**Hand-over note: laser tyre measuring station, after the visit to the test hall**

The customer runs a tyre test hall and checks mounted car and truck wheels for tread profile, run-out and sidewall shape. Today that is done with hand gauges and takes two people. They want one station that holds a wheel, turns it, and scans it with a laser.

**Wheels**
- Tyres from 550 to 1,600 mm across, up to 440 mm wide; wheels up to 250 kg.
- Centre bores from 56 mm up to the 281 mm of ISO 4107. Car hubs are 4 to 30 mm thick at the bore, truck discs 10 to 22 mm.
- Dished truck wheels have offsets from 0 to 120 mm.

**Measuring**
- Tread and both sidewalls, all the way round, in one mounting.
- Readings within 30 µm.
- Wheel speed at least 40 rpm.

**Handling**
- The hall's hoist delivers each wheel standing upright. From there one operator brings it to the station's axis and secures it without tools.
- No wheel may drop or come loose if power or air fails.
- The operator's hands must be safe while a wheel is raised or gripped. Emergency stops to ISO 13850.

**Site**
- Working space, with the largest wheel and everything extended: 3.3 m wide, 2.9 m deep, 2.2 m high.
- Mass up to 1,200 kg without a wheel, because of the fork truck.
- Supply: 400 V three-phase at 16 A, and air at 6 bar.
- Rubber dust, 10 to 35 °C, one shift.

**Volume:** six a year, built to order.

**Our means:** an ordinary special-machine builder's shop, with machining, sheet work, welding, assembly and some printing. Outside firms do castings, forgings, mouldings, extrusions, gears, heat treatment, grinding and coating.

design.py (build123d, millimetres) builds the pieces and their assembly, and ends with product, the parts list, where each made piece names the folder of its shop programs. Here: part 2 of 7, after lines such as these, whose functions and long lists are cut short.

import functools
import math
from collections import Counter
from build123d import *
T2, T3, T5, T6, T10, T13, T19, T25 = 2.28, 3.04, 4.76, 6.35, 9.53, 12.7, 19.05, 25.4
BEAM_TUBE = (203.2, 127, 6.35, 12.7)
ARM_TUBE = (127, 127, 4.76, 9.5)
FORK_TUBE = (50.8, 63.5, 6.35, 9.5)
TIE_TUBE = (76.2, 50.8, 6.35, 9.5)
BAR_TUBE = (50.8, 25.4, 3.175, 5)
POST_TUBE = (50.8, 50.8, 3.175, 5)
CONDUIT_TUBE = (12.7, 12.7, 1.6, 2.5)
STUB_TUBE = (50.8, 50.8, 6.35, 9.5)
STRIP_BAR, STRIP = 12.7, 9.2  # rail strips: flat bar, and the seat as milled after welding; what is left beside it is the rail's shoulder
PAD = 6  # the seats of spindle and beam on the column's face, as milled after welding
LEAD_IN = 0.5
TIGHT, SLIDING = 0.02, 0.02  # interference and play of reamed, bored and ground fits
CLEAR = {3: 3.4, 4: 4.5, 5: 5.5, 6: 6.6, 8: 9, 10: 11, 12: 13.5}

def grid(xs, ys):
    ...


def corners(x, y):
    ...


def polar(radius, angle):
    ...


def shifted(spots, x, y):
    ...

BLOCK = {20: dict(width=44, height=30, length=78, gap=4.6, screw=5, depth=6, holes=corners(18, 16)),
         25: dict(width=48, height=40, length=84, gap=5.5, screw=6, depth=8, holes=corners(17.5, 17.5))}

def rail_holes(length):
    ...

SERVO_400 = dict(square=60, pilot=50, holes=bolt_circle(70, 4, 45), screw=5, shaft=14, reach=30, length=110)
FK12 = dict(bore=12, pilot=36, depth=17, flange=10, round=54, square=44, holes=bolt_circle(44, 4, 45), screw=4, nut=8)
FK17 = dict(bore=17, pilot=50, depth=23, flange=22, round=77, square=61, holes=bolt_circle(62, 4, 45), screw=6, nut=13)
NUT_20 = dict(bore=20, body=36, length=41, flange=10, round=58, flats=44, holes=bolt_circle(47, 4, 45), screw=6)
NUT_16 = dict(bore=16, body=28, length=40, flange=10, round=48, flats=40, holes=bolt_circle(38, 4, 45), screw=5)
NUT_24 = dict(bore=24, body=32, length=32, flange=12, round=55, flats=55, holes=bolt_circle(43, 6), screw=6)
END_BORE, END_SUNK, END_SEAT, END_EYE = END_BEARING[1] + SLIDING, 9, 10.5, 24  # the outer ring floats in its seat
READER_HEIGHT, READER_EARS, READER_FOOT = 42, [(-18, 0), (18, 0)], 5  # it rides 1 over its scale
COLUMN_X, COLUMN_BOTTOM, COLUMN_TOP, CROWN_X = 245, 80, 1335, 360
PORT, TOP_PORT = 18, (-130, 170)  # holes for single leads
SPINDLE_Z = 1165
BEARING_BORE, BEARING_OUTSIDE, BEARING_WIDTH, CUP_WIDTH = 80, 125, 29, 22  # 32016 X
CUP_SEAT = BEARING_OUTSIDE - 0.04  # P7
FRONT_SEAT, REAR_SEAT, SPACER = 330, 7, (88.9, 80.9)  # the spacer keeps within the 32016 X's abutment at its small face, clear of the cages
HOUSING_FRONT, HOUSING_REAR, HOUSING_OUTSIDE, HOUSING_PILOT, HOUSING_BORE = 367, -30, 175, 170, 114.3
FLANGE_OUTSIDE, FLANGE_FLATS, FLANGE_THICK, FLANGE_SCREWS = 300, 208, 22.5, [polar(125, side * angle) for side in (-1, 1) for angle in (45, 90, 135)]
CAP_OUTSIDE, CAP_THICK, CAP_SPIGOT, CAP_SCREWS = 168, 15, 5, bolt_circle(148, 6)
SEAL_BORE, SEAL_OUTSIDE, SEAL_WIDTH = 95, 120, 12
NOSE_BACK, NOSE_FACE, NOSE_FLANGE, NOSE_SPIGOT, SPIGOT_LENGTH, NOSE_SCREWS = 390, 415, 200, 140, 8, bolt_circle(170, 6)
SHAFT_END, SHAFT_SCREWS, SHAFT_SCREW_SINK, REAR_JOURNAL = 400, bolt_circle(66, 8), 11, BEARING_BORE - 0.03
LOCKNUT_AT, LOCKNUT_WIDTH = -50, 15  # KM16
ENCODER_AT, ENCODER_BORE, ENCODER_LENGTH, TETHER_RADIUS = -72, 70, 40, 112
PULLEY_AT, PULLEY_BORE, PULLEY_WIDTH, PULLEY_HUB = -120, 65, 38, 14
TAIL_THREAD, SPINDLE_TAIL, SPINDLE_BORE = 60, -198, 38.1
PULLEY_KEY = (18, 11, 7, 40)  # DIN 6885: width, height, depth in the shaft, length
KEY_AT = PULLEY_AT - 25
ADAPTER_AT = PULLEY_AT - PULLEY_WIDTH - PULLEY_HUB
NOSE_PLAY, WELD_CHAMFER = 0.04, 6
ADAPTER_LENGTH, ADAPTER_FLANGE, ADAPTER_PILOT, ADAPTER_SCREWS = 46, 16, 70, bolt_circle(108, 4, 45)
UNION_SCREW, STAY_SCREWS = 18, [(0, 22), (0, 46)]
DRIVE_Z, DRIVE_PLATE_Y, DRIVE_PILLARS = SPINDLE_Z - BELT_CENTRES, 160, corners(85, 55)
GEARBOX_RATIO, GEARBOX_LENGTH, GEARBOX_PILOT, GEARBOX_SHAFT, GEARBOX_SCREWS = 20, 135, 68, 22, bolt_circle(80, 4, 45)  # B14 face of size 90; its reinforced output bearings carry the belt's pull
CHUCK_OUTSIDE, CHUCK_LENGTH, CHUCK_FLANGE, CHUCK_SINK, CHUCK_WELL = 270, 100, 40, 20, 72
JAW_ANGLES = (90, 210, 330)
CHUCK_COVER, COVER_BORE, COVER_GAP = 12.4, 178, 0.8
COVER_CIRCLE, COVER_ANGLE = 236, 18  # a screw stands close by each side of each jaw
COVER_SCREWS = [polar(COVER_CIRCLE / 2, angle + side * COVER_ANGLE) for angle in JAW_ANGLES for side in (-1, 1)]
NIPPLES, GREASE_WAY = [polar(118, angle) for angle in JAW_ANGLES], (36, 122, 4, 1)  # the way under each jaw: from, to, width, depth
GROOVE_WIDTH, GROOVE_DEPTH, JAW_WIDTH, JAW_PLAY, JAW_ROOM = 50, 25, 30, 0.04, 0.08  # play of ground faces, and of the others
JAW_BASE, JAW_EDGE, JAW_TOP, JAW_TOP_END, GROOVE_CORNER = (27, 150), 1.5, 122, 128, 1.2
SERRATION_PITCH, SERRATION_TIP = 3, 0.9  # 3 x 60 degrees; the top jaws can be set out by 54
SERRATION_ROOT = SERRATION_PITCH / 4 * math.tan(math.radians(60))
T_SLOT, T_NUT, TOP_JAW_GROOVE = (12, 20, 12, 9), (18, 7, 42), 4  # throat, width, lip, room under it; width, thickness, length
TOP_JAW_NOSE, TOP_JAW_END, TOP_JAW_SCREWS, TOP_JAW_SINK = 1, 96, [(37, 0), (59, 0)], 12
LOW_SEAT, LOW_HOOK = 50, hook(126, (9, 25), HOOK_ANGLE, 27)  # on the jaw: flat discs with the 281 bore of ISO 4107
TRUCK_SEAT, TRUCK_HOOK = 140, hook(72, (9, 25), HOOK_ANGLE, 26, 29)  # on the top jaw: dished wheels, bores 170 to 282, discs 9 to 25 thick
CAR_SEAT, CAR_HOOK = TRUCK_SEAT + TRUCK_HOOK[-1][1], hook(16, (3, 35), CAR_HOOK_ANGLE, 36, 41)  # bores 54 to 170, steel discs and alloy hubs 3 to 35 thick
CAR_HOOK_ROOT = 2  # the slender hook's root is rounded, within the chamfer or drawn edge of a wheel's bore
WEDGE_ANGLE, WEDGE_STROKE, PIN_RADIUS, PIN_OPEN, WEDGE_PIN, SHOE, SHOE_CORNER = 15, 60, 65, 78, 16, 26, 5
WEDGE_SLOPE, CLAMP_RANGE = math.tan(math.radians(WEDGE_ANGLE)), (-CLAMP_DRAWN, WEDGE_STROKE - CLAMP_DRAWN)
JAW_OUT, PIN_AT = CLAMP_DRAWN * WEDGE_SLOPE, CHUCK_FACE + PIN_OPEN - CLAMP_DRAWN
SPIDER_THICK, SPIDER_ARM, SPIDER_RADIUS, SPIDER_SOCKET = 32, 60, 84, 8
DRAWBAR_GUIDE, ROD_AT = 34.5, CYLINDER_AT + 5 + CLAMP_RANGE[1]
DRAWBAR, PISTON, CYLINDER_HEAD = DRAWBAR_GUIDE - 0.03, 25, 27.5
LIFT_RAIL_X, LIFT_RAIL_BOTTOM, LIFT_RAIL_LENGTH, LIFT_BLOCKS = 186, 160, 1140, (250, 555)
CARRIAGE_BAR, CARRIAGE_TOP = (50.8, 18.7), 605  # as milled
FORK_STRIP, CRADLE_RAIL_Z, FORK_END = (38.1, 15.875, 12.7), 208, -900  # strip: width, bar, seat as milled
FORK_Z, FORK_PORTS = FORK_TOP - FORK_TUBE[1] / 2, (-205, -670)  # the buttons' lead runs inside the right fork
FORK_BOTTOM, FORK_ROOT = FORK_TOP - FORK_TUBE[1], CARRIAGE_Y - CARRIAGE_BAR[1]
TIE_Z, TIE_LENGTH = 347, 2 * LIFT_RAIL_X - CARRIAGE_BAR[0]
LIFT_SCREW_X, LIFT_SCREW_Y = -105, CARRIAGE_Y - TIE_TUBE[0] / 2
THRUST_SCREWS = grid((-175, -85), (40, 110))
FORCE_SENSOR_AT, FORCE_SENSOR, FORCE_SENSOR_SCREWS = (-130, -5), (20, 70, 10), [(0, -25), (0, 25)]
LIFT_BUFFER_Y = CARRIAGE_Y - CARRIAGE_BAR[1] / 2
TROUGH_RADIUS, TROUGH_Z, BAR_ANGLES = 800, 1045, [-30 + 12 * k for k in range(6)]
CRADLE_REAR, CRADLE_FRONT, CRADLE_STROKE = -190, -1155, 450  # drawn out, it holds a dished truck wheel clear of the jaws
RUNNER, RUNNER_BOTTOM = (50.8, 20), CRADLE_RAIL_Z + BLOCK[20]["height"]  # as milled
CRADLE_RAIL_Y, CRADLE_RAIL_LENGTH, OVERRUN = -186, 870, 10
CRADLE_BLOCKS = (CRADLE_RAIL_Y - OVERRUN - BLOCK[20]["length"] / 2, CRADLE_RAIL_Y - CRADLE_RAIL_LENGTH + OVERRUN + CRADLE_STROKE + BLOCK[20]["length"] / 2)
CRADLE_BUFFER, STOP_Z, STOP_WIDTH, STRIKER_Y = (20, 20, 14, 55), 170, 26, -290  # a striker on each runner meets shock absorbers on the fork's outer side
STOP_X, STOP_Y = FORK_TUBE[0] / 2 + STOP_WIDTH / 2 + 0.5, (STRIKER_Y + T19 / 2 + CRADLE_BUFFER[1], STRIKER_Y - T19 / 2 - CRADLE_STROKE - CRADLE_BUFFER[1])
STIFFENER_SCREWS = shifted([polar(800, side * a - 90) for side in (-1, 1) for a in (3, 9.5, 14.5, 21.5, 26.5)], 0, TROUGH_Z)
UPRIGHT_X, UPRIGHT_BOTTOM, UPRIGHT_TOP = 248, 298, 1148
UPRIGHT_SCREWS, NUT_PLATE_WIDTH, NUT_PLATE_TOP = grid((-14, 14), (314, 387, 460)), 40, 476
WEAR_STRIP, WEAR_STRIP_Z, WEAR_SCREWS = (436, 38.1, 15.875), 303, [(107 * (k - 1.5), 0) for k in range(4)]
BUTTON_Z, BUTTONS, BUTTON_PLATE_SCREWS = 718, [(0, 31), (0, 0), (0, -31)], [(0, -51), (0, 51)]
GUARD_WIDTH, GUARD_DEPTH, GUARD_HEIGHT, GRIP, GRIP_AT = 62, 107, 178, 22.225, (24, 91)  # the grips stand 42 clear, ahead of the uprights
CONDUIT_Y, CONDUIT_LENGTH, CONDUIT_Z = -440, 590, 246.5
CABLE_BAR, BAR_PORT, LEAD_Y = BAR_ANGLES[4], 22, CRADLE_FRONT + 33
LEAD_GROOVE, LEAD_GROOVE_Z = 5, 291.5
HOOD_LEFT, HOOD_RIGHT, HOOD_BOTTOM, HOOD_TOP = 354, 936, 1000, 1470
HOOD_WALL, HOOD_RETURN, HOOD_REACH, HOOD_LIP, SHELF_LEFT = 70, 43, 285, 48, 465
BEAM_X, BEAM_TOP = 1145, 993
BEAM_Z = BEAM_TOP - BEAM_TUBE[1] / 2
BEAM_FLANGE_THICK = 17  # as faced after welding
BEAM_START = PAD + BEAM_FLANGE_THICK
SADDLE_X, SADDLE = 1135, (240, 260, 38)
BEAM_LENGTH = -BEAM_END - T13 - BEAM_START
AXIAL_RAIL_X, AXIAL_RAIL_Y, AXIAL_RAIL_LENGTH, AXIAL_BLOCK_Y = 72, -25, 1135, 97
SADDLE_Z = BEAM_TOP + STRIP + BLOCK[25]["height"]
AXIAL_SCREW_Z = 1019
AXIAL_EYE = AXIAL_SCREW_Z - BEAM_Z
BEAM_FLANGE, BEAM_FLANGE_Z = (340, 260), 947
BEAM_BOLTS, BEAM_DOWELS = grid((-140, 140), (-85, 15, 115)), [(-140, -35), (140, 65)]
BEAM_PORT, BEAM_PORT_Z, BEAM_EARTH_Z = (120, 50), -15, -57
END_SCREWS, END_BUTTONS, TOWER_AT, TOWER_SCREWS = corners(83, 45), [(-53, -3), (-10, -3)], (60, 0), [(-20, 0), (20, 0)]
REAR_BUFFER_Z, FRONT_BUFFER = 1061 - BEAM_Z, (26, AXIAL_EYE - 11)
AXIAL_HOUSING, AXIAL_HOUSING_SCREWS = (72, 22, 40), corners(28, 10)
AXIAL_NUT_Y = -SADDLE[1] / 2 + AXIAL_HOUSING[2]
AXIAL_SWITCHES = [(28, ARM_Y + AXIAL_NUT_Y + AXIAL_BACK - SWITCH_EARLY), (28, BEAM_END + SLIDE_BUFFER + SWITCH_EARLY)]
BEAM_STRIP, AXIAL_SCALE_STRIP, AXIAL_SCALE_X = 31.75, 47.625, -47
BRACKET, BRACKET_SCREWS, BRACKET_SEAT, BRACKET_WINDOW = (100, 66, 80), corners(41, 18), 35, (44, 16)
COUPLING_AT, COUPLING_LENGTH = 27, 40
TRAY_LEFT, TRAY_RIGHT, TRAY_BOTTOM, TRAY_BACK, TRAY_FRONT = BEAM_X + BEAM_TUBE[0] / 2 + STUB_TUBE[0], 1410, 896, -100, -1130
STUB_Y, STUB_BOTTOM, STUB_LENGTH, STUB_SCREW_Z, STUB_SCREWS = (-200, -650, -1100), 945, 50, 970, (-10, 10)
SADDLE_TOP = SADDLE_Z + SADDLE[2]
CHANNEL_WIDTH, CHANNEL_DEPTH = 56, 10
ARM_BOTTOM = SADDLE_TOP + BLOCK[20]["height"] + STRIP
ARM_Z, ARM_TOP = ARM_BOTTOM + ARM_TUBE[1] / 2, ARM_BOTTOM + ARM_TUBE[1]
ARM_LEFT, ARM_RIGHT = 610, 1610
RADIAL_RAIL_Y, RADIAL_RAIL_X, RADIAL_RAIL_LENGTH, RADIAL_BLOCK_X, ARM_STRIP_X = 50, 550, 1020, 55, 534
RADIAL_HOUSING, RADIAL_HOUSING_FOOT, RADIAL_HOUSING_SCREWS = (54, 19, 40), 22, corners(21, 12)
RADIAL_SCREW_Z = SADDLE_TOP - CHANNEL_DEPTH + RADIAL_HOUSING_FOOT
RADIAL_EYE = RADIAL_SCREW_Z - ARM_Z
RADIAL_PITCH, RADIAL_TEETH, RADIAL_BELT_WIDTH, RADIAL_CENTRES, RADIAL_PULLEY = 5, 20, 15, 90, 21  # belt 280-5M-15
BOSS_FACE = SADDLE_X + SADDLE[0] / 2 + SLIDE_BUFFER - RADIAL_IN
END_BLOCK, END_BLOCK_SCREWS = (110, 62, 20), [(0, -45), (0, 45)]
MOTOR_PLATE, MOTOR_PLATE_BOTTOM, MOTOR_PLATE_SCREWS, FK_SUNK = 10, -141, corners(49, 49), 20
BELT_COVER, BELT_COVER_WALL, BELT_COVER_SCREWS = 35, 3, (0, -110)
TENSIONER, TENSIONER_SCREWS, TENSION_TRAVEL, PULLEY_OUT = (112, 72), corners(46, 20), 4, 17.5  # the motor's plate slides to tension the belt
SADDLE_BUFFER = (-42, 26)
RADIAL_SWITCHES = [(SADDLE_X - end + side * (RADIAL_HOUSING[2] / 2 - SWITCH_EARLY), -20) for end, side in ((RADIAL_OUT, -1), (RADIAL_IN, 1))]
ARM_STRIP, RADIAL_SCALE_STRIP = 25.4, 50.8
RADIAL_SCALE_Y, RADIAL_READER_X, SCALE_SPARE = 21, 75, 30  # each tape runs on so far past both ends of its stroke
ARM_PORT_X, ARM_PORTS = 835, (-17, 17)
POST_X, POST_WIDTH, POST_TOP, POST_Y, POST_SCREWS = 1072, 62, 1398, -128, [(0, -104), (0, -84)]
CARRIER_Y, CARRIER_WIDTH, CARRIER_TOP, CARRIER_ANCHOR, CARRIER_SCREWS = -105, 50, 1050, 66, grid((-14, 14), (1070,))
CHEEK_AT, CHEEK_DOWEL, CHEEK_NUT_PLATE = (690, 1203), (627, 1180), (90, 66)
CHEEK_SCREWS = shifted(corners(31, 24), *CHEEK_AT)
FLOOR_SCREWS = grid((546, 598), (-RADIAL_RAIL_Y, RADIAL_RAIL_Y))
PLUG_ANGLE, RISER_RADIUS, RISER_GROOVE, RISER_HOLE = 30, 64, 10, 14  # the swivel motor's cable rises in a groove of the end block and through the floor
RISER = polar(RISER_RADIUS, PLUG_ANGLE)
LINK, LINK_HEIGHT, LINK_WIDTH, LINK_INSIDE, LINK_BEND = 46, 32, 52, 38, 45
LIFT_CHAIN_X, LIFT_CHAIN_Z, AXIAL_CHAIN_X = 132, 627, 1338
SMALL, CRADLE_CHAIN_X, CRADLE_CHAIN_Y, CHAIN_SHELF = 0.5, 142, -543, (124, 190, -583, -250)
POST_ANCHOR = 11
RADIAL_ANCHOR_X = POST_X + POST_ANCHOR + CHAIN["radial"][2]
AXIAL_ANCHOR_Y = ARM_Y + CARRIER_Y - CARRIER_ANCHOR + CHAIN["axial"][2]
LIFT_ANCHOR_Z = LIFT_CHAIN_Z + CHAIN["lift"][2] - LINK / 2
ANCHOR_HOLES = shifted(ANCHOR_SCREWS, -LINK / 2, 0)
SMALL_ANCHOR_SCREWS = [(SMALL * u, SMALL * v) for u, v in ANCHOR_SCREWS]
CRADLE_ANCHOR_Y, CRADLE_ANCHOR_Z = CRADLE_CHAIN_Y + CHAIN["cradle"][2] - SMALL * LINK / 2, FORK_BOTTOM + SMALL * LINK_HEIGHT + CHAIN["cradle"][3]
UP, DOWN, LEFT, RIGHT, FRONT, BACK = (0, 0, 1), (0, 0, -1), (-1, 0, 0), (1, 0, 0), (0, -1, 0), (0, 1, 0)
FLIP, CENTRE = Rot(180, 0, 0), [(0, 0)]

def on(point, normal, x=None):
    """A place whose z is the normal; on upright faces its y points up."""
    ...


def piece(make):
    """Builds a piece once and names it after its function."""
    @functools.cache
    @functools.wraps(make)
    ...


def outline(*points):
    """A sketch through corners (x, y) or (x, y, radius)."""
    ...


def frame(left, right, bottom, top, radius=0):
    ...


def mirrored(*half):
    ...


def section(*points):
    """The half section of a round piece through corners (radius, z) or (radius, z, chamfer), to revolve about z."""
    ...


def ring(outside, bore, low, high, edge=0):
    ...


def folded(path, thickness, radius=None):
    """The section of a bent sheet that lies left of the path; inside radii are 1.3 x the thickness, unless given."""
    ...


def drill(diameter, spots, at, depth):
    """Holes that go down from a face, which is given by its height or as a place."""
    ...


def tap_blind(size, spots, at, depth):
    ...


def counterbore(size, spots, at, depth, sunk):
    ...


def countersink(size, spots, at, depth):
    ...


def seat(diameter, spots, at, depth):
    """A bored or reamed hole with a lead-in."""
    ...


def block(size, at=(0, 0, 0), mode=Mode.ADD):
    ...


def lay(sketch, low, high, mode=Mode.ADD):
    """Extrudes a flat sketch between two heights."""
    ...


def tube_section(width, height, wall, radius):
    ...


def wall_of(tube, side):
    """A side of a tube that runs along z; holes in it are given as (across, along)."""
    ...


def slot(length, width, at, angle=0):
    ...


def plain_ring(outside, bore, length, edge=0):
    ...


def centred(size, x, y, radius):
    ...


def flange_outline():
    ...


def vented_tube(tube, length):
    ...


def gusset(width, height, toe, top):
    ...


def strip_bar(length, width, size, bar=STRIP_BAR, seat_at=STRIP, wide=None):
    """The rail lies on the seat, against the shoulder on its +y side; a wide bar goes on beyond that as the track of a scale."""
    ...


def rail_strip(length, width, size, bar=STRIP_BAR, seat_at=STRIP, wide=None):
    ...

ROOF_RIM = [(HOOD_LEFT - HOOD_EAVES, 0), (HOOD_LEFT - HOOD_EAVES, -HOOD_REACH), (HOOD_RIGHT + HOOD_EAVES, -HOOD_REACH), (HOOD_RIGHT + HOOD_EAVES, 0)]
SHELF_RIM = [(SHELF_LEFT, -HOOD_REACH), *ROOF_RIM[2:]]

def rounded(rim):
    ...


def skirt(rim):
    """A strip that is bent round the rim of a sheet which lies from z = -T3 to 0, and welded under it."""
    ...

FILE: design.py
@piece
def make_roof_skirt():
    return skirt(ROOF_RIM)


@piece
def make_hood_shelf():
    with BuildPart() as shelf:
        lay(outline((HOOD_LEFT, 0), (HOOD_LEFT, -HOOD_WALL - 5), (SHELF_LEFT, -150, 20), *rounded(SHELF_RIM)), -T3, 0)
    return shelf.part


@piece
def make_shelf_skirt():
    return skirt(SHELF_RIM)


# ---------------------------------------------------------------- spindle and rim clamp; z points to the operator


@piece
def make_spindle_housing():
    seat_r, bore_r = CUP_SEAT / 2, HOUSING_BORE / 2
    with BuildPart() as housing:
        revolve(section((seat_r, HOUSING_REAR, 1), (HOUSING_PILOT / 2, HOUSING_REAR, 1), (HOUSING_PILOT / 2, PAD + FLANGE_THICK), (HOUSING_OUTSIDE / 2, PAD + FLANGE_THICK),
                        (HOUSING_OUTSIDE / 2, HOUSING_FRONT, 1), (seat_r, HOUSING_FRONT, 1), (seat_r, FRONT_SEAT), (bore_r, FRONT_SEAT), (bore_r, REAR_SEAT), (seat_r, REAR_SEAT)))
        tap_blind(6, CAP_SCREWS, HOUSING_FRONT, 13)
        tap_blind(6, CAP_SCREWS, Pos(0, 0, HOUSING_REAR) * FLIP, 13)
    return housing.part


@piece
def make_housing_flange():
    with BuildPart() as flange:
        lay(flange_outline(), 0, FLANGE_THICK)
        seat(HOUSING_PILOT + 0.2, CENTRE, FLANGE_THICK, FLANGE_THICK)
        chamfer(flange.edges().group_by(Axis.Z)[0].sort_by(SortBy.LENGTH)[-1], WELD_CHAMFER)  # its weld is dressed flush
        drill(CLEAR[12], FLANGE_SCREWS, FLANGE_THICK, FLANGE_THICK)
    return flange.part


@piece
def make_bearing_cap():
    spigot, floor = CUP_SEAT / 2 - 0.04, CAP_THICK - SEAL_WIDTH
    with BuildPart() as cap:
        revolve(section((54, -CAP_SPIGOT), (spigot, -CAP_SPIGOT, LEAD_IN), (spigot, 0), (CAP_OUTSIDE / 2, 0), (CAP_OUTSIDE / 2, CAP_THICK, 1),
                        (SEAL_OUTSIDE / 2, CAP_THICK, 1), (SEAL_OUTSIDE / 2, floor), (54, floor)))
        drill(CLEAR[6], CAP_SCREWS, CAP_THICK, CAP_THICK)
    return cap.part


@piece
def make_spindle():
    shoulder, journal, tail = FRONT_SEAT + BEARING_WIDTH, BEARING_BORE / 2, TAIL_THREAD / 2
    thread_end, rear = LOCKNUT_AT - LOCKNUT_WIDTH - 2, REAR_JOURNAL / 2
    with BuildPart() as spindle:
        revolve(section((SPINDLE_BORE / 2, SPINDLE_TAIL), (tail, SPINDLE_TAIL, 1.5), (tail, ADAPTER_AT - 2), (tail - 1.5, ADAPTER_AT - 2), (tail - 1.5, ADAPTER_AT + 3),
                        (PULLEY_BORE / 2, ADAPTER_AT + 3, 1), (PULLEY_BORE / 2, PULLEY_AT), (ENCODER_BORE / 2, PULLEY_AT, LEAD_IN), (ENCODER_BORE / 2, thread_end),
                        (journal, thread_end, 1.5), (journal, LOCKNUT_AT), (journal - 1.5, LOCKNUT_AT), (journal - 1.5, LOCKNUT_AT + 5), (rear, LOCKNUT_AT + 5),
                        (rear, FRONT_SEAT), (journal + TIGHT / 2, FRONT_SEAT), (journal + TIGHT / 2, shoulder),  # only the front cone is pressed on; the rear one slides to take its preload
                        (SEAL_BORE / 2, shoulder, 1), (SEAL_BORE / 2, SHAFT_END, 1), (SPINDLE_BORE / 2, SHAFT_END)))
        tap_blind(10, SHAFT_SCREWS, SHAFT_END, 21)
        width, _, depth, length = PULLEY_KEY
        extrude(Plane(on((0, PULLEY_BORE / 2 - depth, KEY_AT), BACK, UP)) * slot(length, width, CENTRE), amount=depth, mode=Mode.SUBTRACT)
    return spindle.part


@piece
def make_nose_flange():
    """It comes off the shaft, so that the front cap and seal can."""
    socket, spigot, top, hole = (SEAL_BORE + SLIDING) / 2, (NOSE_SPIGOT - NOSE_PLAY) / 2, NOSE_FACE + SPIGOT_LENGTH, SPINDLE_BORE / 2
    with BuildPart() as flange:
        revolve(section((socket, NOSE_BACK, LEAD_IN), (NOSE_FLANGE / 2, NOSE_BACK, 1), (NOSE_FLANGE / 2, NOSE_FACE, 1), (spigot, NOSE_FACE), (spigot, top, 1),
                        (hole, top), (hole, SHAFT_END), (socket, SHAFT_END)))
        drill(12, NOSE_SCREWS, NOSE_FACE, NOSE_FACE - NOSE_BACK)
        counterbore(10, SHAFT_SCREWS, top, top - SHAFT_END, SHAFT_SCREW_SINK)
    return flange.part


@piece
def make_preload_spacer():
    return plain_ring(*SPACER, FRONT_SEAT - REAR_SEAT)


@piece
def make_seal_sleeve():
    return plain_ring(SEAL_BORE, BEARING_BORE + 0.04, REAR_SEAT - BEARING_WIDTH - LOCKNUT_AT, 1)


@piece
def make_cylinder_adapter():
    hub, thread = ADAPTER_LENGTH - ADAPTER_FLANGE, TAIL_THREAD / 2
    with BuildPart() as adapter:
        revolve(section((thread, 0, 1), (42.5, 0, 1), (42.5, hub), (65, hub, 1), (65, ADAPTER_LENGTH, 1), (ADAPTER_PILOT / 2 + 0.02, ADAPTER_LENGTH, LEAD_IN),
                        (ADAPTER_PILOT / 2 + 0.02, hub + 4), (thread, hub + 4)))
        drill(CLEAR[8], ADAPTER_SCREWS, ADAPTER_LENGTH, ADAPTER_FLANGE)
        drill(6, CENTRE, on((42.5, 0, 14), RIGHT), 14)
    return adapter.part


@piece
def make_drawbar():
    length, r = PIN_AT - SPIDER_THICK / 2 + SPIDER_SOCKET - ROD_AT, DRAWBAR / 2
    with BuildPart() as bar:
        revolve(section((0, -30), (10, -30, 1.5), (10, -5), (8, -5), (8, 0), (r, 0), (r, length, LEAD_IN), (0, length)))
        tap_blind(12, CENTRE, length, 29)
    return bar.part


@piece
def make_union_stay():
    drop = COLUMN_TOP - T13 - SPINDLE_Z - UNION_SCREW
    with BuildPart() as stay:
        lay(folded([(60, drop), (0, drop), (0, -15)], T3), -15, 15)
        drill(CLEAR[8], CENTRE, on((0, 0, 0), LEFT), T3)
        drill(CLEAR[6], [(v, 0) for _, v in STAY_SCREWS], on((0, drop, 0), BACK, RIGHT), T3)
    return stay.part


@piece
def make_drive_plate():
    with BuildPart() as plate:
        lay(centred((220, 170), 0, 0, 10), 0, T10)
        lay(slot(27, CLEAR[10], DRIVE_PILLARS, 90), 0, T10, Mode.SUBTRACT)  # the slots tension the belt
        drill(GEARBOX_PILOT + 0.3, CENTRE, T10, T10)
        drill(CLEAR[6], GEARBOX_SCREWS, T10, T10)
    return plate.part


@piece
def make_chuck_body():
    hub, socket, guide, well = CHUCK_LENGTH - CHUCK_FLANGE, SPIGOT_LENGTH + 1, DRAWBAR_GUIDE / 2, CHUCK_LENGTH - GROOVE_DEPTH - 1
    with BuildPart() as body:
        revolve(section((NOSE_SPIGOT / 2, 0, 1), (NOSE_FLANGE / 2, 0, 1), (NOSE_FLANGE / 2, hub), (CHUCK_OUTSIDE / 2, hub, 1), (CHUCK_OUTSIDE / 2, CHUCK_LENGTH, 1),
                        (CHUCK_WELL / 2, CHUCK_LENGTH), (CHUCK_WELL / 2, well), (guide, well, 1), (guide, socket, 1), (NOSE_SPIGOT / 2, socket)))
        groove = frame(-GROOVE_WIDTH / 2, GROOVE_WIDTH / 2, CHUCK_LENGTH - GROOVE_DEPTH, CHUCK_LENGTH + 2, GROOVE_CORNER)
        for angle in JAW_ANGLES:
            extrude(Rot(0, 0, angle) * (Plane.YZ * groove), amount=CHUCK_OUTSIDE, dir=(*polar(1, angle), 0), mode=Mode.SUBTRACT)
        counterbore(12, NOSE_SCREWS, CHUCK_LENGTH, CHUCK_LENGTH, CHUCK_SINK)
        tap_blind(10, COVER_SCREWS, CHUCK_LENGTH, 20)
        drill(6, NIPPLES, CHUCK_LENGTH - GROOVE_DEPTH, CHUCK_FLANGE - GROOVE_DEPTH)
    return body.part


@piece
def make_chuck_cover():
    """One of three sectors that keep the jaws in their grooves; its jaws lie at 0 and 120 degrees."""
    with BuildPart() as cover:
        with BuildSketch():
            Circle(CHUCK_OUTSIDE / 2)
            Circle(COVER_BORE / 2, mode=Mode.SUBTRACT)
            for angle in (0, -60):
                add(Rot(0, 0, angle) * frame(-CHUCK_OUTSIDE, CHUCK_OUTSIDE, JAW_WIDTH / 2 + COVER_GAP, CHUCK_OUTSIDE), mode=Mode.INTERSECT)
        extrude(amount=CHUCK_COVER)
        countersink(10, [polar(COVER_CIRCLE / 2, angle) for angle in (COVER_ANGLE, 120 - COVER_ANGLE)], CHUCK_COVER, CHUCK_COVER)
    return cover.part


def serrations(way, end):
    """Where the grooves lie that open upward (way 1, on the jaw) or downward (-1, under the top jaw)."""
    return [x for k in range(int(end / SERRATION_PITCH) + 1) for x in [SERRATION_PITCH * (k + (way > 0) / 2)] if x > (JAW_BASE[0] if way > 0 else TOP_JAW_NOSE)]


def serrate(way, end):
    half = (SERRATION_ROOT + 1) * math.tan(math.radians(30))
    with BuildSketch(mode=Mode.PRIVATE) as grooves:
        with Locations(*grid(serrations(way, end), [JAW_TOP])):
            add(outline((0, -way * SERRATION_ROOT), (way * half, way), (-way * half, way)))
    extrude(Plane.XZ * grooves.sketch, amount=JAW_WIDTH, both=True, mode=Mode.SUBTRACT)


def turn_hook(corners_, seat_at, top, root=0):
    """Takes away what lies outside a hook, from its seat up to top; root rounds both ends of its neck."""
    points = [(r, seat_at + z) for r, z in corners_]
    neck = [(*spot, root) if root else spot for spot in points[:2]]
    revolve(Plane.XZ * outline(*neck, *points[2:], (points[-1][0], top), (2 * JAW_BASE[1], top), (2 * JAW_BASE[1], seat_at)), mode=Mode.SUBTRACT)


def wedge_slot(width=SHOE):
    with BuildSketch(mode=Mode.PRIVATE) as sketch:
        with Locations((PIN_RADIUS - WEDGE_SLOPE * WEDGE_STROKE / 2, PIN_OPEN - WEDGE_STROKE / 2)):
            RectangleRounded(math.hypot(1, WEDGE_SLOPE) * WEDGE_STROKE + SHOE + 2, width, SHOE_CORNER, rotation=90 - WEDGE_ANGLE)
    return sketch.sketch


def jaw_side(under):
    (inside, outside), (head, land), tip = JAW_BASE, LOW_HOOK[-1], JAW_TOP + SERRATION_TIP
    return outline((inside, under), (outside, under), (outside, LOW_SEAT), (head + 1, LOW_SEAT), (head + 1, LOW_SEAT + land), (JAW_TOP_END, tip), (inside, tip))


@piece
def make_jaw():
    """x is radial and z = 0 the chuck's face. It moves 16; its wedge lies between its guide, 123 long, and the hooks.
    Guide and wedge are ground to size from its own seat and hook; the top jaws are ground in the chuck, under load."""
    (inside, outside), tip = JAW_BASE, JAW_TOP + SERRATION_TIP
    (throat, width, lip, room), under, wide = T_SLOT, SLIDING - GROOVE_DEPTH, GROOVE_WIDTH / 2 - JAW_PLAY
    start, end, way, deep = GREASE_WAY
    with BuildPart() as jaw:
        extrude(Plane.XZ * jaw_side(under), amount=JAW_WIDTH / 2, both=True)
        lay(frame(inside, outside, -wide, wide), under, -SLIDING)
        chamfer(jaw.edges().group_by(Axis.Z)[0], JAW_EDGE)  # it clears the groove's corners
        turn_hook(LOW_HOOK, LOW_SEAT, tip)
        extrude(Plane.XZ * wedge_slot(), amount=JAW_WIDTH, both=True, mode=Mode.SUBTRACT)
        lay(frame(0, outside, -throat / 2, throat / 2), JAW_TOP - lip, tip, Mode.SUBTRACT)
        lay(frame(0, outside, -width / 2, width / 2), JAW_TOP - lip - room, JAW_TOP - lip, Mode.SUBTRACT)
        serrate(1, JAW_TOP_END)
        lay(slot(end - start + way, way, [((start + end) / 2, 0)]), under, under + deep, Mode.SUBTRACT)
        drill(3.5, [(PIN_RADIUS - WEDGE_SLOPE * PIN_OPEN, 0)], GROOVE_DEPTH / 2, 1.5 * GROOVE_DEPTH)  # grease goes on to the wedge
    return jaw.part


def top_jaw_plan():
    half = JAW_WIDTH / 2
    shoulder = TOP_JAW_NOSE + (half - 1) * math.tan(math.radians(30))
    return outline((TOP_JAW_NOSE, -1), (shoulder, -half), (TOP_JAW_END, -half), (TOP_JAW_END, half), (shoulder, half), (TOP_JAW_NOSE, 1))


@piece
def make_top_jaw():
    """It is drawn at its innermost setting, which takes car wheels; set out tooth by tooth, it leaves no bore from 54 to 282 out."""
    under, top = JAW_TOP - SERRATION_TIP, CAR_SEAT + CAR_HOOK[-1][1]
    with BuildPart() as jaw:
        lay(top_jaw_plan(), under, top)
        turn_hook(TRUCK_HOOK, TRUCK_SEAT, top + 1)
        turn_hook(CAR_HOOK, CAR_SEAT, top + 1, CAR_HOOK_ROOT)
        lay(frame(0, TOP_JAW_END, -T_SLOT[0] / 2, T_SLOT[0] / 2), under, JAW_TOP + TOP_JAW_GROOVE, Mode.SUBTRACT)
        serrate(-1, TOP_JAW_END)
        counterbore(10, TOP_JAW_SCREWS, CAR_SEAT, CAR_SEAT - under, TOP_JAW_SINK)
    return jaw.part


@piece
def make_wedge_shoe():  # it swivels on its pin and lies flat on the wedge
    side, thick = SHOE - 2 * JAW_ROOM, JAW_WIDTH + 0.2
    with BuildPart() as shoe:
        lay(centred((side, side), 0, 0, SHOE_CORNER), -thick / 2, thick / 2)
        seat(WEDGE_PIN + SLIDING, CENTRE, thick / 2, thick)
    return shoe.part


def spider_star():
    with BuildSketch(mode=Mode.PRIVATE) as star:
        with PolarLocations(0, 3):
            Rectangle(2 * SPIDER_RADIUS, SPIDER_ARM, align=(Align.MIN, Align.CENTER))
        fillet(star.vertices().filter_by(lambda v: 1 < math.hypot(v.X, v.Y) < SPIDER_ARM), 9)
        Circle(SPIDER_RADIUS, mode=Mode.INTERSECT)
    return star.sketch


def spider_fork(k):
    gap = JAW_WIDTH / 2 + 0.2
    return Rot(0, 0, 120 * k) * frame(JAW_BASE[0] - 4.5, SPIDER_RADIUS + 12, -gap, gap, 5.5)


@piece
def make_wedge_spider():
    half = SPIDER_ARM / 2
    with BuildPart() as spider:
        lay(spider_star(), -SPIDER_THICK / 2, SPIDER_THICK / 2)
        for k in range(3):
            lay(spider_fork(k), -SPIDER_THICK / 2, SPIDER_THICK / 2, Mode.SUBTRACT)
        drill(CLEAR[12], CENTRE, SPIDER_THICK / 2, SPIDER_THICK)
        seat(DRAWBAR_GUIDE, CENTRE, Pos(0, 0, -SPIDER_THICK / 2) * FLIP, SPIDER_SOCKET)
        for k in range(3):
            seat(WEDGE_PIN - TIGHT, CENTRE, Rot(0, 0, 120 * k) * on((PIN_RADIUS, -half, 0), FRONT), SPIDER_ARM)
    return spider.part


# ---------------------------------------------------------------- lift and cradle


@piece
def make_thrust_bracket():
    with BuildPart() as bracket:
        lay(frame(-215, -55, -130, 135, 12), 0, T25)
        seat(FK17["pilot"], [(LIFT_SCREW_X, LIFT_SCREW_Y)], T25, T25)
        drill(FK17["screw"], shifted(FK17["holes"], LIFT_SCREW_X, LIFT_SCREW_Y), T25, T25)
        drill(CLEAR[12], THRUST_SCREWS, T25, T25)
        drill(8, [(-LIFT_RAIL_X, LIFT_BUFFER_Y)], T25, T25)
        drill(6, shifted(FORCE_SENSOR_SCREWS, *FORCE_SENSOR_AT), T25, T25)
    return bracket.part


@piece
def make_carriage_bar():
    width, thick = CARRIAGE_BAR
    with BuildPart() as bar:
        lay(frame(0, CARRIAGE_TOP - FORK_BOTTOM, -width / 2, width / 2), 0, thick)
        drill(CLEAR[6], [s for z in LIFT_BLOCKS for s in shifted(BLOCK[25]["holes"], z - FORK_BOTTOM, 0)], thick, thick)
    return bar.part


@piece
def make_fork():
    wall, switch = FORK_TUBE[2], [(0, FORK_ROOT - STRIKER_Y)]
    with BuildPart() as fork:
        lay(tube_section(*FORK_TUBE), 0, FORK_ROOT - FORK_END)
        drill(PORT, [(0, FORK_ROOT - y) for y in FORK_PORTS], wall_of(FORK_TUBE, LEFT), wall)
        drill(12, switch, wall_of(FORK_TUBE, LEFT), wall)  # the cradle's switch
        drill(CLEAR[12], switch, wall_of(FORK_TUBE, RIGHT), wall)
    return fork.part


@piece
def make_fork_strip():  # it carries its rail on past the fork's end
    return rail_strip(CRADLE_RAIL_LENGTH, FORK_STRIP[0], 20, *FORK_STRIP[1:])


@piece
def make_chain_shelf():
    with BuildPart() as shelf:
        lay(frame(*CHAIN_SHELF, 3), 0, T5)
        drill(3, [(CRADLE_CHAIN_X + v, CRADLE_CHAIN_Y - u) for u, v in SMALL_ANCHOR_SCREWS], T5, T5)
    return shelf.part


@piece
def make_cradle_chain_bracket():
    """x and y are the frame's x and z."""
    side = LIFT_RAIL_X - RUNNER[0] / 2
    with BuildPart() as bracket:
        lay(folded([(CHAIN_SHELF[0], CRADLE_ANCHOR_Z), (side, CRADLE_ANCHOR_Z), (side, RUNNER_BOTTOM + 14)], T3), -20, 20)
        drill(3, [(CRADLE_CHAIN_X + v, 0) for _, v in SMALL_ANCHOR_SCREWS], on((0, CRADLE_ANCHOR_Z, 0), FRONT), T3)
    return bracket.part


@piece
def make_fork_gusset():
    return gusset(90, 310, 10, 10)


@piece
def make_carriage_tie():
    at = [(0, TIE_LENGTH / 2 + LIFT_SCREW_X)]
    with BuildPart() as tie:
        lay(tube_section(*TIE_TUBE), 0, TIE_LENGTH)
        drill(NUT_24["body"] + 0.4, at, wall_of(TIE_TUBE, BACK), TIE_TUBE[1])
        drill(NUT_24["screw"], shifted(NUT_24["holes"], *at[0]), wall_of(TIE_TUBE, BACK), TIE_TUBE[2])
    return tie.part


@piece
def make_lift_chain_bracket():
    with BuildPart() as plate:
        lay(frame(-24, 24, -18, TIE_Z - LIFT_ANCHOR_Z, 3), 0, T5)
        drill(4, [(v, 0) for _, v in ANCHOR_HOLES], T5, T5)
    return plate.part


@piece
def make_fork_lug():  # x runs out from the fork's middle
    side = FORK_TUBE[0] / 2
    with BuildPart() as lug:
        lay(outline((side, FORK_BOTTOM + 12), (side + STOP_WIDTH, STOP_Z - 20, 10), (side + STOP_WIDTH, STOP_Z + 13, 10), (side, STOP_Z + 13, 4)), 0, T13)
        drill(CRADLE_BUFFER[2], [(STOP_X, STOP_Z)], T13, T13)
    return lug.part


@piece
def make_cradle_striker():  # it is notched over the runner's lower edge
    side, low, seat_z = RUNNER[0] / 2, STOP_Z - 16, RUNNER_BOTTOM
    with BuildPart() as striker:
        lay(outline((side + 2, low, 4), (side + STOP_WIDTH, low, 4), (side + STOP_WIDTH, seat_z - 6), (side + 12, seat_z + 12), (side, seat_z + 12), (side, seat_z), (14, seat_z),
                    (14, seat_z - 9), (side + 2, seat_z - 22)), 0, T19)
    return striker.part


def arc_band(inner, outer, angle, radius):
    with BuildSketch(mode=Mode.PRIVATE) as band:
        with Locations((0, TROUGH_Z)):
            Circle(outer)
            Circle(inner, mode=Mode.SUBTRACT)
            Polygon((0, 0), polar(2 * outer, -90 - angle), polar(2 * outer, -90 + angle), align=None, mode=Mode.INTERSECT)
        fillet(band.vertices().filter_by(lambda v: abs(v.X) > 1), radius)
    return band.sketch


@piece
def make_cradle_rear_plate():
    with BuildPart() as plate:
        lay(arc_band(TROUGH_RADIUS - 33, TROUGH_RADIUS + 41, 32, 10), 0, T13)
        for x in (-LIFT_RAIL_X, LIFT_RAIL_X):
            lay(frame(x - 24, x + 24, 0, RUNNER_BOTTOM - 2, 3), 0, T13, Mode.SUBTRACT)  # clears the rail and its stop
        drill(CLEAR[6], STIFFENER_SCREWS, T13, T13)
    return plate.part


@piece
def make_cradle_stiffener():
    with BuildPart() as plate:
        lay(arc_band(TROUGH_RADIUS - 25, TROUGH_RADIUS + 22, 28.5, 8), 0, T6)
        drill(6, STIFFENER_SCREWS, T6, T6)
    return plate.part


@piece
def make_cradle_front_plate():
    with BuildPart() as plate:
        lay(mirrored((50, 227, 30), (66, 217, 20), (108, 219, 20), (126, 229, 30), (212, 234, 30), (232, 243, 30), (276, 249, 25), (296, 264, 40), (392, 310, 40),
                     (428, 316, 20), (452, 342, 12), (276, 485, 12), (212, 485, 12), (152, 393, 80), (70, 347, 80)), 0, T10)
        drill(CLEAR[6], [s for x in (-UPRIGHT_X, UPRIGHT_X) for s in shifted(UPRIGHT_SCREWS, x, 0)] + shifted(WEAR_SCREWS, 0, WEAR_STRIP_Z), T10, T10)
    return plate.part


@piece
def make_cradle_bar():
    return vented_tube(BAR_TUBE, CRADLE_REAR - CRADLE_FRONT)


@piece
def make_cable_bar():  # the bar under the right upright
    with BuildPart() as bar:
        lay(tube_section(*BAR_TUBE), 0, CRADLE_REAR - CRADLE_FRONT)
        for side in (FRONT, BACK):
            drill(BAR_PORT, [(0, CRADLE_REAR - LEAD_Y)], wall_of(BAR_TUBE, side), BAR_TUBE[2])
    return bar.part


@piece
def make_lead_conduit():
    with BuildPart() as conduit:
        lay(tube_section(*CONDUIT_TUBE), 0, CONDUIT_LENGTH)
    return conduit.part


@piece
def make_cradle_runner():
    width, thick = RUNNER
    with BuildPart() as runner:
        lay(frame(0, CRADLE_REAR - CRADLE_FRONT, -width / 2, width / 2), 0, thick)
        drill(CLEAR[5], [s for y in CRADLE_BLOCKS for s in shifted(BLOCK[20]["holes"], CRADLE_REAR - y, 0)], thick, thick)
    return runner.part


@piece
def make_wear_strip():  # keeps the tyre off the front plate, and covers the lead to the left upright
    with BuildPart() as strip:
        block(WEAR_STRIP)
        block((WEAR_STRIP[0], LEAD_GROOVE, LEAD_GROOVE), (0, LEAD_GROOVE_Z - WEAR_STRIP_Z, 0), Mode.SUBTRACT)
        drill(6, WEAR_SCREWS, WEAR_STRIP[2], WEAR_STRIP[2])
    return strip.part


@piece
def make_upright():
    face, wall = wall_of(POST_TUBE, FRONT), POST_TUBE[2]
    with BuildPart() as upright:
        lay(tube_section(*POST_TUBE), 0, UPRIGHT_TOP - UPRIGHT_BOTTOM)
        drill(CLEAR[6], shifted(UPRIGHT_SCREWS, 0, -UPRIGHT_BOTTOM), face, wall)
        drill(24, shifted(BUTTONS, 0, BUTTON_Z - UPRIGHT_BOTTOM), face, wall)
        drill(3, shifted(BUTTON_PLATE_SCREWS, 0, BUTTON_Z - UPRIGHT_BOTTOM), face, wall)
    return upright.part


@piece
def make_upright_nut_plate():
    with BuildPart() as plate:
        lay(frame(-NUT_PLATE_WIDTH / 2, NUT_PLATE_WIDTH / 2, UPRIGHT_BOTTOM + 3, NUT_PLATE_TOP, 3), 0, T10)
        drill(6, UPRIGHT_SCREWS, T10, T10)
    return plate.part


@piece
def make_grip_guard():
    half = GUARD_HEIGHT / 2
    with BuildPart() as guard:
        lay(folded([(GUARD_DEPTH, half), (0, half), (0, -half), (GUARD_DEPTH, -half)], T3), -GUARD_WIDTH / 2, GUARD_WIDTH / 2)
        drill(CLEAR[6], CENTRE, on((GRIP_AT[1], half, GRIP_AT[0] - GUARD_WIDTH / 2), BACK), GUARD_HEIGHT)
    return guard.part


@piece
def make_grip():
    length = GUARD_HEIGHT - 2 * T3
    with BuildPart() as grip:
        revolve(ring(GRIP, 0, 0, length, 1))
        tap_blind(6, CENTRE, length, 20)
        tap_blind(6, CENTRE, FLIP, 20)
    return grip.part

def button_plate(spots):
    with BuildPart() as plate:
        lay(centred((36, 116), 0, 0, 4), 0, T3)
        drill(16.3, spots, T3, T3)
        drill(CLEAR[3], BUTTON_PLATE_SCREWS, T3, T3)
    return plate.part


@piece
def make_right_button_plate():
    return button_plate(BUTTONS)


@piece
def make_left_button_plate():
    return button_plate(BUTTONS[:1])


# ---------------------------------------------------------------- axial beam and saddle


@piece
def make_beam():
    with BuildPart() as beam:
        lay(tube_section(*BEAM_TUBE), 0, BEAM_LENGTH)
        drill(12, [(-x, -y - BEAM_START) for x, y in AXIAL_SWITCHES], wall_of(BEAM_TUBE, BACK), BEAM_TUBE[2])
    return beam.part


@piece
def make_beam_flange():
    eye, thick = [(0, AXIAL_EYE)], BEAM_FLANGE_THICK
    with BuildPart() as flange:
        lay(centred(BEAM_FLANGE, 0, BEAM_FLANGE_Z - BEAM_Z, 6), 0, thick)
        lay(centred(BEAM_PORT, 0, BEAM_PORT_Z, 15), 0, thick, Mode.SUBTRACT)
        seat(FK12["pilot"], eye, Rot(0, 180, 0), thick)
        tap_blind(FK12["screw"], shifted(FK12["holes"], *eye[0]), Rot(0, 180, 0), 11)
        tap_blind(6, [(0, BEAM_EARTH_Z)], Rot(0, 180, 0), 11)
        tap_blind(4, [(0, REAR_BUFFER_Z)], thick, 10)
        drill(6, shifted(BRACKET_SCREWS, *eye[0]), thick, thick)
        drill(CLEAR[12], BEAM_BOLTS, thick, thick)
        seat(10 + SLIDING, BEAM_DOWELS, thick, thick)
    return flange.part


@piece
def make_beam_end_frame():
    with BuildPart() as plate:
        lay(centred(BEAM_TUBE, 0, 0, BEAM_TUBE[3]), 0, T13)
        lay(centred((160, 64), 0, 0, 15), 0, T13, Mode.SUBTRACT)
        drill(8, END_SCREWS, T13, T13)
    return plate.part


@piece
def make_beam_end_plate():
    """z = 0 is its inner face."""
    x, y, inner = BEAM_TUBE[0] / 2 + 1, BEAM_TUBE[1] / 2 + 1, Rot(0, 180, 0)
    with BuildPart() as plate:
        lay(mirrored((x, -y, 6), (x, y, 6), (46, y, 8), (22, AXIAL_EYE + 35, 16)), 0, T13)
        seat(END_BORE, [(0, AXIAL_EYE)], inner, END_SEAT)
        drill(END_EYE, [(0, AXIAL_EYE)], T13, T13)
        drill(22.5, END_BUTTONS, T13, T13)
        drill(34, [(-u, v) for u, v in END_BUTTONS], inner, T13 - 5)
        drill(CLEAR[8], END_SCREWS, T13, T13)
        drill(4, [FRONT_BUFFER], T13, T13)
        drill(5, shifted(TOWER_SCREWS, *TOWER_AT), T13, T13)
        drill(14, [TOWER_AT], T13, T13)
    return plate.part


@piece
def make_beam_strip():
    return rail_strip(AXIAL_RAIL_LENGTH, BEAM_STRIP, 25)


@piece
def make_axial_scale_strip():
    return rail_strip(AXIAL_RAIL_LENGTH, BEAM_STRIP, 25, wide=AXIAL_SCALE_STRIP)


@piece
def make_tray_stub():
    with BuildPart() as stub:
        lay(tube_section(*STUB_TUBE), 0, STUB_LENGTH)
        drill(6, grid(STUB_SCREWS, [STUB_SCREW_Z - STUB_BOTTOM]), wall_of(STUB_TUBE, RIGHT), STUB_TUBE[2])
    return stub.part


@piece
def make_chain_tray():
    width = TRAY_RIGHT - TRAY_LEFT
    with BuildPart() as tray:
        lay(folded([(0, STUB_SCREW_Z + 14 - TRAY_BOTTOM), (0, 0), (width, 0), (width, 31)], T2), 0, TRAY_BACK - TRAY_FRONT)
        drill(CLEAR[6], [(TRAY_BACK - y + side, STUB_SCREW_Z - TRAY_BOTTOM) for y in STUB_Y for side in STUB_SCREWS], on((0, 0, 0), LEFT, UP), T2)
        drill(CLEAR[4], [(AXIAL_CHAIN_X - TRAY_LEFT + v, TRAY_BACK - AXIAL_ANCHOR_Y) for _, v in ANCHOR_HOLES], on((0, 0, 0), FRONT), T2)
    return tray.part


@piece
def make_motor_bracket():
    length = BRACKET[2]
    with BuildPart() as bracket:
        block(BRACKET)
        drill(FK12["round"] + 2, CENTRE, FLIP, 20)
        seat(SERVO_400["pilot"], CENTRE, length, length)
        counterbore(6, BRACKET_SCREWS, length, length, length - BRACKET_SEAT)
        tap_blind(5, SERVO_400["holes"], length, 12)
        extrude(Plane(on((0, BRACKET[1] / 2, COUPLING_AT + COUPLING_LENGTH / 2), BACK, UP)) * slot(*BRACKET_WINDOW, CENTRE), amount=-BRACKET[1] / 2, mode=Mode.SUBTRACT)
    return bracket.part


def nut_housing(size, nut, top, screws, screw):
    """The nut's flange lies on z = 0; the saddle meets it at y = top."""
    width, below, length = size
    with BuildPart() as housing:
        lay(frame(-width / 2, width / 2, -below, top), -length, 0)
        seat(nut["body"], CENTRE, 0, length)
        tap_blind(nut["screw"], nut["holes"], 0, 12)
        tap_blind(screw, screws, on((0, top, -length / 2), BACK), 10)
    return housing.part


@piece
def make_axial_nut_housing():
    return nut_housing(AXIAL_HOUSING, NUT_20, SADDLE_Z - AXIAL_SCREW_Z, AXIAL_HOUSING_SCREWS, 6)


@piece
def make_radial_nut_housing():
    return nut_housing(RADIAL_HOUSING, NUT_16, RADIAL_HOUSING_FOOT, RADIAL_HOUSING_SCREWS, 5)


AXIAL_BLOCKS = shifted(corners(AXIAL_RAIL_X, AXIAL_BLOCK_Y), BEAM_X - SADDLE_X, 0)
RADIAL_BLOCKS = corners(RADIAL_BLOCK_X, RADIAL_RAIL_Y)
SADDLE_DOWN_SCREWS = [s for at in AXIAL_BLOCKS for s in shifted(BLOCK[25]["holes"], *at)]
SADDLE_NUT_SCREWS = shifted(AXIAL_HOUSING_SCREWS, BEAM_X - SADDLE_X, AXIAL_NUT_Y - AXIAL_HOUSING[2] / 2)
SADDLE_UP_SCREWS = [s for at in RADIAL_BLOCKS for s in shifted(BLOCK[20]["holes"], *at)]
SADDLE_CHANNEL_SCREWS = [(v, u) for u, v in RADIAL_HOUSING_SCREWS]
SADDLE_GRIP, RADIAL_GRIP, CHANNEL_GRIP = 23, 25, 17


@piece
def make_saddle():
    width, _, height = SADDLE
    floor, right = height - CHANNEL_DEPTH, on((width / 2, 0, 0), RIGHT)
    with BuildPart() as saddle:
        block(SADDLE)
        block((width, CHANNEL_WIDTH, CHANNEL_DEPTH), (0, 0, floor), Mode.SUBTRACT)
        counterbore(6, SADDLE_DOWN_SCREWS + SADDLE_NUT_SCREWS, height, height, height - SADDLE_GRIP)
        counterbore(5, SADDLE_UP_SCREWS, FLIP, height, height - RADIAL_GRIP)
        counterbore(5, SADDLE_CHANNEL_SCREWS, FLIP, floor, floor - CHANNEL_GRIP)
        tap_blind(4, [(BEAM_X + AXIAL_SCALE_X - SADDLE_X, u) for u, _ in READER_EARS], FLIP, 10)
        tap_blind(4, shifted(READER_EARS, RADIAL_READER_X, RADIAL_SCALE_Y), floor, 10)
        tap_blind(6, shifted(POST_SCREWS, POST_X - SADDLE_X, 0), height, 14)
        tap_blind(4, [SADDLE_BUFFER], right, 10)
        tap_blind(4, [(-SADDLE_BUFFER[0], SADDLE_BUFFER[1])], on((-width / 2, 0, 0), LEFT), 10)
        tap_blind(5, shifted(CARRIER_SCREWS, CARRIER_Y, -SADDLE_Z), right, 10)
    return saddle.part


@piece
def make_chain_post():
    """x runs toward the rear from the arm's middle, y up from the saddle."""
    height = POST_TOP - SADDLE_TOP
    with BuildPart() as post:
        lay(folded([(LINK_WIDTH / 2 + 4, height), (POST_Y, height), (POST_Y, 0), (-74, 0)], T6, 11), -POST_WIDTH / 2, POST_WIDTH / 2)
        drill(CLEAR[6], [(v, 0) for _, v in POST_SCREWS], on((0, 0, 0), FRONT), T6)
        drill(4, [(v, -POST_ANCHOR) for _, v in ANCHOR_HOLES], on((0, height, 0), BACK, RIGHT), T6)
    return post.part


@piece
def make_chain_carrier():
    """x runs out from the saddle's side, y up from the chain's underside."""
    reach = AXIAL_CHAIN_X - SADDLE_X - SADDLE[0] / 2
    with BuildPart() as carrier:
        lay(folded([(0, SADDLE_TOP - CARRIER_TOP), (0, -T3), (reach + LINK_WIDTH / 2 + 4, -T3)], T3), -CARRIER_WIDTH / 2, CARRIER_ANCHOR + 18)
        drill(CLEAR[5], shifted(CARRIER_SCREWS, 0, -CARRIER_TOP), on((0, 0, 0), LEFT, UP), T3)
        drill(CLEAR[4], [(reach + v, CARRIER_ANCHOR) for _, v in ANCHOR_HOLES], on((0, -T3, 0), FRONT), T3)
    return carrier.part


# ---------------------------------------------------------------- radial arm and head


@piece
def make_arm():
    """It runs along z from the head's end; x points to the rear and y up."""
    top, wall, cheek = wall_of(ARM_TUBE, BACK), ARM_TUBE[2], lambda spots, side: [(side * (z - ARM_Z), x - ARM_LEFT) for x, z in spots]
    with BuildPart() as arm:
        lay(tube_section(*ARM_TUBE), 0, ARM_RIGHT - T13 - ARM_LEFT)
        for side, way in ((1, RIGHT), (-1, LEFT)):
            drill(CLEAR[8], cheek(CHEEK_SCREWS, side), wall_of(ARM_TUBE, way), wall)
            seat(8 + SLIDING, cheek([CHEEK_DOWEL], side), wall_of(ARM_TUBE, way), wall)
        drill(25, grid(ARM_PORTS, [ARM_PORT_X - ARM_LEFT]), top, wall)
        drill(4, [(v, RADIAL_ANCHOR_X - ARM_LEFT) for _, v in ANCHOR_HOLES], top, wall)
        drill(12, [(y, x - ARM_LEFT) for x, y in RADIAL_SWITCHES], wall_of(ARM_TUBE, FRONT), wall)
    return arm.part


@piece
def make_cheek_nut_plate():  # its middle hole takes the arm's earth screw
    with BuildPart() as plate:
        lay(centred(CHEEK_NUT_PLATE, 0, 0, 4), 0, T10)
        drill(8, shifted(CHEEK_SCREWS, -CHEEK_AT[0], -CHEEK_AT[1]), T10, T10)
        drill(6, CENTRE, T10, T10)
    return plate.part


def arm_strip(wide=None):
    start = RADIAL_RAIL_X - ARM_STRIP_X
    with BuildPart() as strip:
        strip_bar(start + RADIAL_RAIL_LENGTH, ARM_STRIP, 20, wide=wide)
        drill(5, shifted(rail_holes(RADIAL_RAIL_LENGTH), start, 0), STRIP, STRIP)
        drill(6, [(x - ARM_STRIP_X, 0) for x, y in FLOOR_SCREWS if y > 0], STRIP, STRIP)
    return strip.part


@piece
def make_arm_strip():
    return arm_strip()


@piece
def make_radial_scale_strip():
    return arm_strip(RADIAL_SCALE_STRIP)


@piece
def make_arm_end_frame():  # as faced after welding
    with BuildPart() as plate:
        lay(centred(ARM_TUBE, 0, 0, ARM_TUBE[3]), 0, T13)
        lay(centred((74, 74), 0, 0, 6), 0, T13, Mode.SUBTRACT)
        drill(6, MOTOR_PLATE_SCREWS, T13, T13)
    return plate.part


@piece
def make_motor_plate():
    """z = 0 meets the arm's end; the boss for the screw's bearing reaches back under the arm."""
    half, depth, eye, motor = ARM_TUBE[0] / 2, ARM_RIGHT - BOSS_FACE, [(0, RADIAL_EYE)], [(0, RADIAL_EYE + RADIAL_CENTRES)]
    floor = MOTOR_PLATE - FK_SUNK
    with BuildPart() as plate:
        lay(frame(-half, half, MOTOR_PLATE_BOTTOM, half, ARM_TUBE[3]), -depth, MOTOR_PLATE)
        lay(frame(-2 * half, 2 * half, -half - 1, 2 * half), -depth, 0, Mode.SUBTRACT)
        lay(centred((46, 46), *eye[0], 5), floor, MOTOR_PLATE, Mode.SUBTRACT)
        seat(FK12["pilot"], eye, floor, depth + floor)
        tap_blind(4, shifted(FK12["holes"], *eye[0]), floor, 9)
        lay(centred((SERVO_400["square"] + 4, SERVO_400["square"] + 2 * TENSION_TRAVEL + 2), *motor[0], 5.5), 0, MOTOR_PLATE, Mode.SUBTRACT)  # the motor comes out this way
        drill(6, shifted(TENSIONER_SCREWS, *motor[0]), MOTOR_PLATE, MOTOR_PLATE)
        drill(CLEAR[6], MOTOR_PLATE_SCREWS, MOTOR_PLATE, MOTOR_PLATE)
        for x, side in ((half, RIGHT), (-half, LEFT)):
            for y in BELT_COVER_SCREWS:
                tap_blind(4, CENTRE, on((x, y, MOTOR_PLATE / 2), side), 10)
    return plate.part


@piece
def make_belt_tensioner():
    with BuildPart() as plate:
        lay(centred(TENSIONER, 0, 0, 5), 0, T6)
        lay(slot(CLEAR[6] + 2 * TENSION_TRAVEL, CLEAR[6], TENSIONER_SCREWS, 90), 0, T6, Mode.SUBTRACT)
        drill(SERVO_400["pilot"] + 0.4, CENTRE, T6, T6)
        drill(5, SERVO_400["holes"], T6, T6)
    return plate.part


@piece
def make_belt_cover():
    half, wall, top = ARM_TUBE[0] / 2 + 0.3, BELT_COVER_WALL, MOTOR_PLATE + BELT_COVER
    with BuildPart() as cover:
        lay(frame(-half - wall, half + wall, MOTOR_PLATE_BOTTOM - 0.3 - wall, half + wall, 13), -2, top)
        fillet(cover.edges().group_by(Axis.Z)[-1], 12)
        with BuildPart(mode=Mode.SUBTRACT) as room:
            lay(frame(-half, half, MOTOR_PLATE_BOTTOM - 0.3, half, 13 - wall - 0.2), -2, top - wall)
            fillet(room.edges().group_by(Axis.Z)[-1], 12 - wall)
        for y in BELT_COVER_SCREWS:
            drill(CLEAR[4], CENTRE, on((half + wall, y, MOTOR_PLATE / 2), RIGHT), 2 * (half + wall))
    return cover.part


@piece
def make_end_block():
    """z = 0 faces the saddle, and y = 0 meets the head's floor."""
    width, height, thick = END_BLOCK
    eye = [(0, RADIAL_SCREW_Z - ARM_BOTTOM)]
    with BuildPart() as end:
        lay(outline((-width / 2, 0), (-width / 2, -height, 6), (width / 2, -height, 6), (width / 2, 0)), -thick, 0)
        seat(END_BORE, eye, 0, END_SEAT)
        drill(END_EYE, eye, 0, thick)
        lay(centred((RISER_GROOVE, height), RISER[1], -height / 2, 0), -RISER_GROOVE, 0, Mode.SUBTRACT)
        tap_blind(6, [(v, 0) for _, v in END_BLOCK_SCREWS], on((0, 0, -thick / 2), BACK), 15)
    return end.part
